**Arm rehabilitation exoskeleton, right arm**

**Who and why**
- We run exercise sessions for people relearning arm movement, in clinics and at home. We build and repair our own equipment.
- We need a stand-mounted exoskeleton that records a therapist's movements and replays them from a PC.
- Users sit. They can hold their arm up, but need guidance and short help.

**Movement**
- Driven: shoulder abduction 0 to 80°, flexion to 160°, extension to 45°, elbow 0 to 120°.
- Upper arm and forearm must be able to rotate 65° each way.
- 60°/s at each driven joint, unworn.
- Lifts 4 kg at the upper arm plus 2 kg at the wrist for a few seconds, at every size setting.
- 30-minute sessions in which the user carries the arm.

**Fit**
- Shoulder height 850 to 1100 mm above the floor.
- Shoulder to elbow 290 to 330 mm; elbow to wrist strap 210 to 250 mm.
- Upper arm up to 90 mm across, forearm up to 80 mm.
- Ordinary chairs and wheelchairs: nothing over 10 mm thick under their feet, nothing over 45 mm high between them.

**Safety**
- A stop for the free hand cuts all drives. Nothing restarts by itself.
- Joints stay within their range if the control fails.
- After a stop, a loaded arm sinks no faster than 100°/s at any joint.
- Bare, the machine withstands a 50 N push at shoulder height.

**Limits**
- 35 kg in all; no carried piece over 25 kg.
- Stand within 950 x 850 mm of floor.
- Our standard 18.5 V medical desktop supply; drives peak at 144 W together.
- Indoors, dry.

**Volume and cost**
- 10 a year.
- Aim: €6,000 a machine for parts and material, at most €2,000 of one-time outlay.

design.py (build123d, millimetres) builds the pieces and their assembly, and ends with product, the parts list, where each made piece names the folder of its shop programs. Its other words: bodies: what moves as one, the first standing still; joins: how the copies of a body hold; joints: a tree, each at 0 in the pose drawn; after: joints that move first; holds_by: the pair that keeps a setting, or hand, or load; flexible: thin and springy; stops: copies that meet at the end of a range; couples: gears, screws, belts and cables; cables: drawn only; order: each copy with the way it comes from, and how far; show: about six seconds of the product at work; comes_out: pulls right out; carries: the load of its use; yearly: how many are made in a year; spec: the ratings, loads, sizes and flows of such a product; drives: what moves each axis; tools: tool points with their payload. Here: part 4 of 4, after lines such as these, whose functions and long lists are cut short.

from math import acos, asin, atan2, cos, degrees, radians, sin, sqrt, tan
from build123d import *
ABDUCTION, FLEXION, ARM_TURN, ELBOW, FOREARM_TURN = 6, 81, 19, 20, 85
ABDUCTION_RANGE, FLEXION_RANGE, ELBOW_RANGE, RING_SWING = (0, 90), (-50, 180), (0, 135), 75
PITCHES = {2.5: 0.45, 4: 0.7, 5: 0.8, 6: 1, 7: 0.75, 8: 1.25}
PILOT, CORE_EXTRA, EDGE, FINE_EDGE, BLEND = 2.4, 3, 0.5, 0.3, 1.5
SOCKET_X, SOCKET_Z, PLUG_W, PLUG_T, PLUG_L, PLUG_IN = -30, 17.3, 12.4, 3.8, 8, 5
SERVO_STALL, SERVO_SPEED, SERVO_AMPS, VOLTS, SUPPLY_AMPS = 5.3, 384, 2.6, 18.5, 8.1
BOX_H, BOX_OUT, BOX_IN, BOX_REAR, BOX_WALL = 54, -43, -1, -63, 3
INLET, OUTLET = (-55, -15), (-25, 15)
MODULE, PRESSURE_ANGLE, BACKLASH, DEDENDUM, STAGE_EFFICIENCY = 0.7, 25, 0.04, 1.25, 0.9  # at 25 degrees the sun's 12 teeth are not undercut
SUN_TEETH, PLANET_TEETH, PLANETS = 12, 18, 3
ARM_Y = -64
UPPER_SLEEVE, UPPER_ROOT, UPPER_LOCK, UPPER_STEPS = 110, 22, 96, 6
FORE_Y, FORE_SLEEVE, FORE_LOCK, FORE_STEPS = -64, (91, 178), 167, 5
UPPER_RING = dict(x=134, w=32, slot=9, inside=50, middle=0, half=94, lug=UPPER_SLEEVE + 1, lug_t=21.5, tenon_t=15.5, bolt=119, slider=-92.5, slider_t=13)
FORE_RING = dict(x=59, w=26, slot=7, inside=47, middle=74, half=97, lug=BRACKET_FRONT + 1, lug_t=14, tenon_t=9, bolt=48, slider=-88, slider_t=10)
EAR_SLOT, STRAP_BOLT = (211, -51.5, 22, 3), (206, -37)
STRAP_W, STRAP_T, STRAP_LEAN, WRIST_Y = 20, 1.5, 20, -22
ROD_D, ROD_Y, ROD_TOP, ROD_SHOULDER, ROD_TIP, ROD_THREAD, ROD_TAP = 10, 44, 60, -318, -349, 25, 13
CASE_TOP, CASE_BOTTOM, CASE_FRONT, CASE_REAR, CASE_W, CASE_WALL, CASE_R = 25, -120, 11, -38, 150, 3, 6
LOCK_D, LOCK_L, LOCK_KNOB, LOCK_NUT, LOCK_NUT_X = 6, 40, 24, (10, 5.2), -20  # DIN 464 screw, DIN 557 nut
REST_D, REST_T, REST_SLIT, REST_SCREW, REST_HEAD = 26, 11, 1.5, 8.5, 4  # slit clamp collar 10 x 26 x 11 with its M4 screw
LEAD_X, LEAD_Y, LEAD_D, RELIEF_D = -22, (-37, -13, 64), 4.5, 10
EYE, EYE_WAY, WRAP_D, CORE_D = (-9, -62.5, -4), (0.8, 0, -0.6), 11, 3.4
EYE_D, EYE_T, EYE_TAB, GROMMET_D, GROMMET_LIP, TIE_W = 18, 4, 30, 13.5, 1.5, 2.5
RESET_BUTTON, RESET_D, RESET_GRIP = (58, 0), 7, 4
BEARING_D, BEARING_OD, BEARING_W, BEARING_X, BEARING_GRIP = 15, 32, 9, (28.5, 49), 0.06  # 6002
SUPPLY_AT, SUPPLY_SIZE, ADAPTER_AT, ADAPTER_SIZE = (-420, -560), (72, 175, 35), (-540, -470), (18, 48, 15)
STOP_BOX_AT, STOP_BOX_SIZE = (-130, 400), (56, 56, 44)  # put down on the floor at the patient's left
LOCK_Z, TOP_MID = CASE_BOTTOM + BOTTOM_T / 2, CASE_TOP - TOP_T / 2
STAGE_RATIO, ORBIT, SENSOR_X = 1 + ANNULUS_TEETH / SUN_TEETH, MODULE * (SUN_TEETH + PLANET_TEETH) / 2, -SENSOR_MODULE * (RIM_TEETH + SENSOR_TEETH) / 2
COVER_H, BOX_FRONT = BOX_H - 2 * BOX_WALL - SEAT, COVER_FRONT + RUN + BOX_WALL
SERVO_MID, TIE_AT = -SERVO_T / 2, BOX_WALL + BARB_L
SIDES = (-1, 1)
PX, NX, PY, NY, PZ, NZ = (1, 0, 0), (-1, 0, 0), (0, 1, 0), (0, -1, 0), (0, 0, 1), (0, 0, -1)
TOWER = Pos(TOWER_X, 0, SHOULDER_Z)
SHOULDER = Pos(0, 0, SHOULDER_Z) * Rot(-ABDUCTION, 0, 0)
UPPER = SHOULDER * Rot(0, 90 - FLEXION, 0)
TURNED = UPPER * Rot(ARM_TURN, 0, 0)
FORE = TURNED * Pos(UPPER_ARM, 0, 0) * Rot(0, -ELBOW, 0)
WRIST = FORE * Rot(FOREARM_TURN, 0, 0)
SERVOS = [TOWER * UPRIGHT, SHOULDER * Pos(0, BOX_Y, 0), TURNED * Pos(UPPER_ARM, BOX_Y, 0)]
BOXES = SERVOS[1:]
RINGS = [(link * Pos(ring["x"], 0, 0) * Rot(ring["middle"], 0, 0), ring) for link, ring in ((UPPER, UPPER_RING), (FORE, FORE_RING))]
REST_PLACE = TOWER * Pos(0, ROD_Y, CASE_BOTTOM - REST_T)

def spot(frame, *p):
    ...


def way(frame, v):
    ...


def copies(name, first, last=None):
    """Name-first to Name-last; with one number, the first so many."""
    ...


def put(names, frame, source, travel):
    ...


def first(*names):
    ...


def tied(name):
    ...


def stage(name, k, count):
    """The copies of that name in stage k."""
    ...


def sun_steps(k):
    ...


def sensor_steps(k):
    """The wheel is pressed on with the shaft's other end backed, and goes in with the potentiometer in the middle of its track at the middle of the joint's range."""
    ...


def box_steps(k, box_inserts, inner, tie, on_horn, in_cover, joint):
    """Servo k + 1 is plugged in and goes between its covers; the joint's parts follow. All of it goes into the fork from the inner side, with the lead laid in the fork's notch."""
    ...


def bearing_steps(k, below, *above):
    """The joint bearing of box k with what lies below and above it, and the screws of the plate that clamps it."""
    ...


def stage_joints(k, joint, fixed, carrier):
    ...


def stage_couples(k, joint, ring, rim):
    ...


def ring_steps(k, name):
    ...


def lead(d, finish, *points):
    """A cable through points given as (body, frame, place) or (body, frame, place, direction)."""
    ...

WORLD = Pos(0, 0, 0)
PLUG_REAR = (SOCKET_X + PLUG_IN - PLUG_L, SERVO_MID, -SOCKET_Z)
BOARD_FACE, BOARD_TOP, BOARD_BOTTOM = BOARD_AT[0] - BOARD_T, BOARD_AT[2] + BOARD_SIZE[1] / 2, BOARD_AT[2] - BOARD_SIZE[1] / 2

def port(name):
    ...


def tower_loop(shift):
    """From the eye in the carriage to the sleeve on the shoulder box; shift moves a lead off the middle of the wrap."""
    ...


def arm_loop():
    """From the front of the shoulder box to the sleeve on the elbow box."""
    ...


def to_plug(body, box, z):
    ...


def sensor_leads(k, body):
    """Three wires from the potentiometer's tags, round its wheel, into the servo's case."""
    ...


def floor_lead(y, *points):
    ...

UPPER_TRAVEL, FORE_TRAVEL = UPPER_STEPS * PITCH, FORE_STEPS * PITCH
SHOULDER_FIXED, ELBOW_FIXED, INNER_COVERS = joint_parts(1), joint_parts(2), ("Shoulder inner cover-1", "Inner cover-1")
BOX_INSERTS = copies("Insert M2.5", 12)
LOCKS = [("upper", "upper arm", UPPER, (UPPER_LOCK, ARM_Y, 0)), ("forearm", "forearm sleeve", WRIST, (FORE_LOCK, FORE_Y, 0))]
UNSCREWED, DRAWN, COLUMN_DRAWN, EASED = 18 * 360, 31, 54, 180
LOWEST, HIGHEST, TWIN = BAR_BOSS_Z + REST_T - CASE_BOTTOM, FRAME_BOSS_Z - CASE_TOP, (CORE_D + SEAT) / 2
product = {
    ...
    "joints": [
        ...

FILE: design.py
        # The height is set before the patient is strapped in. The carriage rests on the collar, which is shifted while the lock screw holds, so that one of the two always carries it.
        {"name": "height", "type": "slide", "on": "column", "moves": "carriage", "at": spot(TOWER, 0, 0, 0), "axis": list(PZ), "range": [LOWEST, HIGHEST],
         "after": {"collar screw": EASED, "rest collar": LOWEST, "height lock": EASED}, "holds_by": ["Height lock screw-1", "Guide rod-2"]},
        {"name": "height lock", "type": "screw", "on": "carriage", "moves": "height lock", "at": spot(TOWER, LOCK_NUT_X, ROD_Y, LOCK_Z), "axis": list(NX), "pitch": PITCHES[LOCK_D],
         "range": [0, 16 * 360], "comes_out": True},
        {"name": "rest collar", "type": "slide", "on": "column", "moves": "rest collar", "at": spot(REST_PLACE, 0, 0, 0), "axis": list(PZ), "range": [LOWEST, 0],
         "after": {"collar screw": EASED}, "holds_by": ["Rest collar-1", "Guide rod-2"]},
        {"name": "collar screw", "type": "screw", "on": "rest collar", "moves": "collar screw", "at": spot(REST_PLACE, -REST_SCREW, 0, REST_T / 2), "axis": list(PY), "pitch": PITCHES[4],
         "range": [0, UNSCREWED], "comes_out": True},
        {"name": "abduction", "type": "hinge", "on": "carriage", "moves": "shoulder link", "at": spot(TOWER, BEARING_X[0], 0, 0), "axis": list(NX), "range": [a - ABDUCTION for a in ABDUCTION_RANGE]},
        *stage_joints(0, "abduction", "carriage", "shoulder link"),
        # As drawn, the forearm meets the rods' foot at 38 degrees of extension, or at 33 drawn out; all 50 need 30 of abduction, or the elbow at 75 (110 drawn out).
        {"name": "flexion", "type": "hinge", "on": "shoulder link", "moves": "upper arm", "at": spot(BOXES[0], 0, 0, 0), "axis": way(SHOULDER, NY), "range": [a - FLEXION for a in FLEXION_RANGE]},
        *stage_joints(1, "flexion", "shoulder link", "upper arm"),
        {"name": "upper arm length", "type": "slide", "on": "upper arm", "moves": "upper ring", "at": spot(UPPER, UPPER_LOCK, ARM_Y, 0), "axis": way(UPPER, PX), "range": [0, UPPER_TRAVEL],
         "comes_out": True, "after": {"upper wing nut": UNSCREWED, "upper lock bolt": DRAWN}, "holds_by": ["Upper lock bolt-1", "Upper tongue-1"]},
        # The patient's arm, not a hand, holds and turns both rings; unworn, the upper slider runs down to its stop
        {"name": "arm rotation", "type": "hinge", "on": "upper ring", "moves": "elbow box", "at": spot(RINGS[0][0], UPPER_RING["w"] / 2, 0, 0), "axis": way(UPPER, PX),
         "range": [UPPER_RING["middle"] + s * RING_SWING - ARM_TURN for s in SIDES], "holds_by": "hand"},
        {"name": "elbow", "type": "hinge", "on": "elbow box", "moves": "forearm ring", "at": spot(BOXES[1], 0, 0, 0), "axis": way(TURNED, NY), "range": [a - ELBOW for a in ELBOW_RANGE]},

        {"name": "forearm rotation", "type": "hinge", "on": "forearm ring", "moves": "forearm sleeve", "at": spot(RINGS[1][0], FORE_RING["w"] / 2, 0, 0), "axis": way(FORE, PX),
         "range": [FORE_RING["middle"] + s * RING_SWING - FOREARM_TURN for s in SIDES], "holds_by": "hand"},
        {"name": "forearm length", "type": "slide", "on": "forearm sleeve", "moves": "wrist", "at": spot(WRIST, FORE_LOCK, FORE_Y, 0), "axis": way(WRIST, PX), "range": [0, FORE_TRAVEL],
         "comes_out": True, "after": {"forearm wing nut": UNSCREWED, "forearm lock bolt": DRAWN}, "holds_by": ["Forearm lock bolt-1", "Wrist piece-1"]},
        *[{"name": f"{name} lock bolt", "type": "slide", "on": body, "moves": f"{name} lock bolt", "at": spot(frame, *place), "axis": way(frame, PY), "range": [0, DRAWN],
           "comes_out": True, "after": {f"{name} wing nut": UNSCREWED}, "holds_by": [f"{name.title()} lock bolt-1", f"{name.title()} sleeve-1"]} for name, body, frame, place in LOCKS],
        *[{"name": f"{name} wing nut", "type": "screw", "on": f"{name} lock bolt", "moves": f"{name} wing nut", "at": spot(frame, *place), "axis": way(frame, NY), "pitch": PITCHES[4], "range": [0, UNSCREWED],
           "comes_out": True} for name, _, frame, place in LOCKS],
    ],
    "couples": [*stage_couples(0, "abduction", "Abduction ring gear-1", "Carrier plate-1"), *stage_couples(1, "flexion", "Shoulder ring gear-1", "Carrier cup-1")],
    "stops": [
        {"joint": "column height", "at": 0, "between": ["Shelf-1", "Post-1"]},
        {"joint": "height", "at": LOWEST, "between": ["Carriage plate-1", "Rest collar-1"]},
        {"joint": "height", "at": HIGHEST, "between": ["Top plate-1", "Top frame-1"]},
        {"joint": "rest collar", "at": LOWEST, "between": ["Rest collar-1", "Bottom bar-1"]},
        {"joint": "rest collar", "at": 0, "between": ["Rest collar-1", "Carriage plate-1"]},
        *[{"joint": "abduction", "at": a - ABDUCTION, "between": ["Hub-1", "Bearing nose-1"]} for a in ABDUCTION_RANGE],
        *[{"joint": "flexion", "at": a - FLEXION, "between": ["Carrier-1", "Shoulder ring gear-1"]} for a in FLEXION_RANGE],
        *[{"joint": "elbow", "at": a - ELBOW, "between": ["Joint hub-1", "Elbow stop-1"]} for a in ELBOW_RANGE],
        *[{"joint": joint, "at": ring["middle"] + s * RING_SWING - pose, "between": [f"{name} slider-1", f"{name} front arc-1"]}
          for joint, ring, pose, name in (("arm rotation", UPPER_RING, ARM_TURN, "Upper"), ("forearm rotation", FORE_RING, FOREARM_TURN, "Forearm")) for s in SIDES],
    ],
    # Rated torque is a fifth of stall. Abduction and flexion are geared 5:1 (the floating sun shares the stall torque among three planets, 420 N each), the elbow is driven directly; there is no brake, and the controller's limits lie inside the stops.
    # A geared servo's horn keeps its centre screw, and is centred on the ring gear's seat with a sleeve while the servo's screws are tightened.
    # At the elbow the horn has no centre screw: it slides on its spline, and the joint bearing takes thrust and tilt.
    "drives": [{"joint": joint, "by": [f"Servo-{k}", f"Servo horn-{k}"], "rated": round(SERVO_STALL / 5 * ratio * efficiency, 2), "peak": round(SERVO_STALL * ratio * efficiency, 2),
                "speed": round(SERVO_SPEED / ratio, 1), "brake": False}
               for k, (joint, ratio, efficiency) in enumerate((("abduction", STAGE_RATIO, STAGE_EFFICIENCY), ("flexion", STAGE_RATIO, STAGE_EFFICIENCY), ("elbow", 1, 1)), 1)],
    # The design load is the arm of a 100 kg patient, 60 N at the middle of the stretched linkage; wrist tray and upper ring share it.
    # It is a short strength load, hardest on the links with both telescopes out and the links bent flatwise.
    "tools": [{"on": "Wrist piece-1", "at": spot(WRIST, STRAP_BOLT[0], WRIST_Y, 0), "payload_kg": 2},
              {"on": "Upper front arc-1", "at": spot(RINGS[0][0], UPPER_RING["w"] / 2, 0, 0), "payload_kg": 4}],
    # Rail VIN: desktop supply, 18.5 V, 8.1 A, by the first floor lead to terminal J1, then the 10 A fuse F1.
    # Rail VBUS: 18.5 V, 7.8 A at three stalls, from VIN through the contacts of relays K1 and K2 in series; either one cuts all drives.
    # Both coils, 42 mA, return through the stop pendant (J6, third floor lead) and hold themselves, so after a stop or a power cut only the reset button (J7, 0.5 A resettable fuse) starts the drives.
    # It first charges VBUS through 10 ohms, so that no contact closes on empty capacitors.
    # Abduction servo J3, shoulder servo J4, elbow servo J5: each has its own 3 A resettable fuse and lead, 2.6 A at stall; motor bridge and potentiometer are inside each servo.
    # A geared servo's output, which has no stop, turns further than its own potentiometer reads. That one is taken out, and three wires (5 V, wiper, ground; 0.5 mA) from the joint's potentiometer take its pads,
    # through a hole drilled in the case, which is not drawn. The servo's controller then closes its loop on the joint: 281 degrees of track for flexion's 230, in steps of 0.24
    # A servo lead is four twisted single wires of 0.34 mm2, each 1.4 across, with no sheath: 3.4 in all. It is laid in with both plugs on.
    # RS-485: isolated USB adapter, by the second floor lead to J2, shared by the three servos.
    "cables": [
        lead(WRAP_D, "#b9b5ab plastic", *tower_loop(0)),
        lead(WRAP_D, "#b9b5ab plastic", *arm_loop()),
        lead(CORE_D, "black rubber", port("abduction"), ("carriage", SERVOS[0], (PLUG_REAR[0] - 4, *PLUG_REAR[1:]), PX), ("carriage", SERVOS[0], PLUG_REAR, PX)),
        lead(CORE_D, "black rubber", port("shoulder"), ("carriage", TOWER, (-29, -58, -8), PZ), ("carriage", TOWER, (-22, EYE[1] + TWIN, 3), PX), *tower_loop(TWIN)[:-1], tower_loop(-TWIN)[-1],
             *to_plug("shoulder link", BOXES[0], INLET[1] - TWIN)),
        lead(CORE_D, "black rubber", port("elbow"), ("carriage", TOWER, (-29, EYE[1] - TWIN, -8), PZ), ("carriage", TOWER, (-22, EYE[1] - TWIN, 3), PX), *tower_loop(-TWIN)[:-1], tower_loop(TWIN)[-1],
             ("shoulder link", BOXES[0], (INLET[0], BOX_OUT + TIE_AT + TIE_W, INLET[1] + TWIN), PY), ("shoulder link", BOXES[0], (INLET[0], -29, -3), PZ), ("shoulder link", BOXES[0], (INLET[0], -29, 7), PZ),
             ("shoulder link", BOXES[0], (INLET[0] + 10.5, -29.4, SOCKET_Z), PX), ("shoulder link", BOXES[0], (-15, -29.4, SOCKET_Z), PX), ("shoulder link", BOXES[0], (4, OUTLET[0], SOCKET_Z), PX),
             *[("shoulder link", BOXES[0], (BOX_FRONT - TIE_AT - k * TIE_W / 2, *OUTLET), PX) for k in (3, 1, -1)],
             *arm_loop(), *to_plug("elbow box", BOXES[1], INLET[1])),
        *sensor_leads(0, "carriage"), *sensor_leads(1, "shoulder link"),
        lead(CORE_D, "black rubber", port("reset"), ("carriage", TOWER, (CASE_REAR + 17, RESET_BUTTON[0], RESET_BUTTON[1] - FINE_EDGE), PZ)),
        lead(LEAD_D, "black rubber", port("stop"), ("carriage", TOWER, (-26, 51, -41), PY), ("carriage", TOWER, (LEAD_X, LEAD_Y[2], BOARD_TOP - 4), NZ),
             ("carriage", TOWER, (LEAD_X, LEAD_Y[2], CASE_BOTTOM - 4), NZ), ("column", TOWER, (-88, 58, -320), (-0.25, 0.1, -1)), ("stand", TOWER, (-110, 190, -640), (0.1, 0.6, -1)),
             ("stand", WORLD, (STOP_BOX_AT[0] - STOP_BOX_SIZE[0] / 2, STOP_BOX_AT[1], STOP_BOX_SIZE[2] / 2), PX)),
        floor_lead(LEAD_Y[0], ("column", TOWER, (-68, -48, -335), (-0.2, -0.2, -1)), ("stand", TOWER, (-79, -77, -460), (-0.1, -0.1, -1)),
                   ("stand", TOWER, (-141, -217, -654), (-0.1, -0.6, -0.8)), ("stand", WORLD, (SUPPLY_AT[0], SUPPLY_AT[1] + SUPPLY_SIZE[1] / 2, SUPPLY_SIZE[2] / 2), NY)),
        floor_lead(LEAD_Y[1], ("column", TOWER, (-46, -24, -250), (-0.15, -0.3, -1)), ("column", TOWER, (-72, -62, -345), (-0.2, -0.5, -1)), ("stand", TOWER, (-85, -90, -415), (0, -1, -0.7)),
                   ("stand", TOWER, (-110, -190, -500), (-0.2, -0.6, -1)), ("stand", WORLD, (ADAPTER_AT[0], ADAPTER_AT[1] + ADAPTER_SIZE[1] / 2, ADAPTER_SIZE[2] / 2), NY)),
    ],
    "order": [
        first("Base plate-1"), put("Base beam-1", TOWER, PZ, 30), put("Post-1", TOWER, PZ, 30), put("Beam plug-1", TOWER, NX, 20), put("Beam plug-2", TOWER, PX, 20),
        {"group": "column", "steps": [first("Column-1"), put("Shelf-1", TOWER, NZ, 350), put("Column cap-1", TOWER, PZ, 20)]},
        put("@column", TOWER, PZ, 350), put("Column lock bolt-1", TOWER, PX, 60), put("Column wing nut-1", TOWER, NX, 20),
        put(copies("Rod socket", 2), TOWER, PZ, 20), put("Bottom bar-1", TOWER, PZ, 40), put(copies("Guide rod", 2), TOWER, PZ, 70),
        put(copies("Rod washer", 2), TOWER, NZ, 30), put(copies("Rod nut", 2), TOWER, NZ, 30), put(copies("Stud cap", 2), TOWER, NZ, 10), put(copies("Clamp plate", 2), TOWER, NZ, 35),
        put(copies("Clamp bolt", 2), TOWER, PZ, 30), put(copies("Clamp nut", 2), TOWER, NZ, 15), put("Rest collar-1", TOWER, PZ, 200), put("Collar screw-1", TOWER, PY, 25),
        {"group": "carriage plate", "steps": [first("Carriage plate-1"), put(copies("Bush", 2), TOWER, PZ, 30), put(copies("Insert M4", 9, 10), TOWER, PX, 12),
                                              put("Height lock nut-1", TOWER, PZ, 20), put(copies("Strain relief", 3), TOWER, NZ, 20)]},
        {"group": "top plate", "steps": [first("Top plate-1"), put(copies("Bush", 3, 4), TOWER, NZ, 30), put("Grommet-1", TOWER, EYE_WAY, 10)]},
        {"group": "name plate", "steps": [first("Name plate-1"), put(copies("Insert M3", 2), TOWER, NX, 12)]},
        {"group": "cover", "steps": [first("Carriage cover-1"), put("Reset button-1", TOWER, PX, 15), put("Reset nut-1", TOWER, NX, 10)]},
        # The spindle is pressed together on the bench, with a tube behind the front bearing's inner ring as the shaft goes in; no press force reaches the servo.
        {"group": "spindle", "steps": [
            first("Bearing nose-1"), put(["Bearing inner ring-2", "Bearing outer ring-2"], TOWER, PX, 15), put("Bearing cap-1", TOWER, PX, 10), put(copies("Cap screw", 3), TOWER, PX, 15),
            put("Bearing spacer-1", TOWER, NX, 45), put(["Bearing inner ring-1", "Bearing outer ring-1"], TOWER, NX, 30),
            {"group": "shaft", "steps": [first("Drive shaft-1"), put(stage("Planet pin", 0, PLANETS), TOWER, NX, 15)]}, put("@shaft", TOWER, NX, 90),
            put("Abduction ring gear-1", TOWER, NX, 20), put(copies("Ring gear screw", 2), TOWER, NX, 25), put(stage("Planet gear", 0, PLANETS), TOWER, NX, 20),
            put("Carrier plate-1", TOWER, NX, 15), put(copies("Carrier plate screw", PLANETS), TOWER, NX, 20), *sensor_steps(0)]},
        {"group": "hub", "steps": [first("Hub-1"), put("Hub core-1", TOWER, PX, 35)]},
        {"group": "carriage", "steps": [
            first("Servo housing-1"), put(copies("Insert M4", 4), TOWER, PZ, 12), put(copies("Insert M4", 5, 8), TOWER, PX, 12),
            {"group": "abduction servo", "steps": [first("Servo-1", "Servo horn-1"), put("Bus plug-1", TOWER, NZ, 25)]}, put("@abduction servo", TOWER, NX, 60),
            put(copies("Servo screw", 6), TOWER, PX, 20), *sun_steps(0),
            put(copies("Dowel", 2), TOWER, PX, 10), put("@spindle", TOWER, PX, 20),
            {"put": copies("Housing screw", 2), "path": [[13, 0, 0], [0, 0, 40]]}, put(copies("Housing screw", 3, 4), TOWER, PX, 20),
            put("@carriage plate", TOWER, NZ, 30), put(copies("Housing screw", 5, 6), TOWER, PX, 20), put("@top plate", TOWER, PZ, 30), put(copies("Top plate screw", 4), TOWER, PZ, 25),
            put("@name plate", TOWER, PX, 20), put(copies("Name plate screw", 2), TOWER, NX, 60), put("Height lock screw-1", TOWER, NX, 45),
            put("Bus board-1", TOWER, NX, 30), put(copies("Board screw", 4), TOWER, NX, 15), tied("Wrap tie-1")]},
        put("@carriage", TOWER, PZ, 200), put("Top frame-1", TOWER, PZ, 40), put("Brace-1", TOWER, PZ, 60), put(copies("Frame screw", 2), TOWER, PZ, 30), put(copies("Brace screw", 2), TOWER, PZ, 20),
        put("@cover", TOWER, NX, 80), put(copies("Carriage cover screw", 4), TOWER, NX, 20),
        put("Hub collar-1", TOWER, PX, 40), put("Key-1", SHOULDER, PZ, 10), put("@hub", TOWER, PX, 50), put("Hub washer-1", TOWER, PX, 15), put("Hub screw-1", TOWER, PX, 25),
        put("Curved link-1", SHOULDER, NY, 45), put("Hub bolt-1", TOWER, PX, 50), put("Hub nut-1", TOWER, NX, 10), put(copies("Link screw", 2), SHOULDER, NY, 15),
        put("Shoulder fork-1", SHOULDER, PX, 40), put("Link bolt-1", SHOULDER, PY, 40), put("Fork nut-1", SHOULDER, NY, 10),
        {"group": "carrier", "steps": [first("Carrier-1"), put(stage("Planet pin", 1, PLANETS), SHOULDER, NY, 15), put(stage("Planet gear", 1, PLANETS), SHOULDER, NY, 15)]},
        *box_steps(1, BOX_INSERTS[:8], INNER_COVERS[0], "Twin tie-1", sun_steps(1), sensor_steps(1),
                   [*bearing_steps(1, "Carrier cup-1", "Shoulder ring gear-1"), put("@carrier", SHOULDER, PY, 20)]),
        put(copies("Box screw", 8)[::2], SHOULDER, NZ, 12), put(copies("Box screw", 8)[1::2], SHOULDER, PZ, 12),
        put("Lead tie-1", SHOULDER, PX, 15),  # tied on the lead outside, and pushed in through the plug's keyhole
        put("Cable sleeve-1", SHOULDER, NY, 10), put("Cable sleeve-3", SHOULDER, PX, 10),
        put("Upper sleeve-1", UPPER, PY, 20), put("Carrier washer-1", UPPER, PY, 10), put(copies("Carrier screw", PLANETS), UPPER, PY, 30),
        put("Upper tongue-1", UPPER, PX, 100), put("Upper lock bolt-1", UPPER, PY, 35), put("Wing nut-1", UPPER, NY, 20),
        ring_steps(1, "Upper"), put("@Upper ring", UPPER, PX, 40), put("Upper lug bolt-1", UPPER, PY, 30), put("Lug nut-1", UPPER, NY, 10),
        put("Elbow fork-1", TURNED, PX, 30), put("Fork bolt-1", TURNED, PY, 30), put("Fork nut-2", TURNED, NY, 10),
        *box_steps(2, BOX_INSERTS[8:], INNER_COVERS[1], "Lead tie-2", [], [], bearing_steps(2, "Joint washer-1", "Joint hub-1", "Elbow stop-1")),
        put(copies("Box screw", 9, 12)[::2], TURNED, NZ, 12), put(copies("Box screw", 9, 12)[1::2], TURNED, PZ, 12), put(copies("Box nut", 4), TURNED, PX, 12),
        put(copies("Long box screw", 4)[::2], TURNED, NZ, 20), put(copies("Long box screw", 4)[1::2], TURNED, PZ, 20), put("Cable sleeve-2", TURNED, NY, 10),
        put("Elbow bracket-1", FORE, PY, 15), put("Horn washer-1", FORE, PY, 10), put(copies("Horn screw", 8), FORE, PY, 35),
        ring_steps(2, "Forearm"), put("@Forearm ring", FORE, PX, 40), put("Lug bolt-1", FORE, NY, 25), put("Lug nut-2", FORE, PY, 10),
        put("Forearm sleeve-1", WRIST, PX, 40), put("Post nut-1", WRIST, PX, 22), put("Post bolt-1", WRIST, NY, 30),
        {"group": "wrist", "steps": [first("Wrist piece-1"), put("Wrist pad-1", WRIST, PY, 40), put("Strap bolt-1", WRIST, PZ, 18), put("Strap bolt-2", WRIST, NZ, 18),
                                     put("Wrist hook strap-1", WRIST, PZ, 12), put("Strap nut-2", WRIST, PZ, 14), put("Wrist loop strap-1", WRIST, NZ, 12), put("Strap nut-1", WRIST, NZ, 14)]},
        put("@wrist", WRIST, PX, 95), put("Forearm lock bolt-1", WRIST, PY, 30), put("Wing nut-2", WRIST, NY, 15), put("Forearm strap-1", FORE, NX, 25),
        put("Power supply-1", WORLD, PZ, 50), put("Bus adapter-1", WORLD, PZ, 50), put(["Stop box-1", "Stop button-1"], WORLD, PZ, 50),
    ],
    "show": [
        {"move": {"collar screw": EASED}, "seconds": 0.1},
        {"move": {"rest collar": -40}, "seconds": 0.3},
        {"move": {"collar screw": 0, "height lock": EASED}, "seconds": 0.1},
        {"move": {"height": -40}, "seconds": 0.5},
        {"move": {"height lock": 0}, "seconds": 0.1},
        {"move": {"flexion": -50, "elbow": 60, "arm rotation": -ARM_TURN}, "seconds": 1.1},
        {"move": {"abduction": 55, "elbow": 10}, "seconds": 1.2},
        {"move": {"abduction": 0, "flexion": 30, "forearm rotation": -70}, "seconds": 1.7},
        {"move": {"flexion": -15, "elbow": 75, "arm rotation": 35}, "seconds": 1},
        {"move": {"flexion": 0, "elbow": 0, "arm rotation": 0, "forearm rotation": 0}, "seconds": 0.8},
    ],
    "carries": [{"on": ["Wrist piece-1"], "newtons": 20}, {"on": ["Upper front arc-1"], "newtons": 40}],
    "spec": {"grams": 3400 + 25100, "volts": VOLTS, "watts": round(3 * SERVO_AMPS * VOLTS)},
}
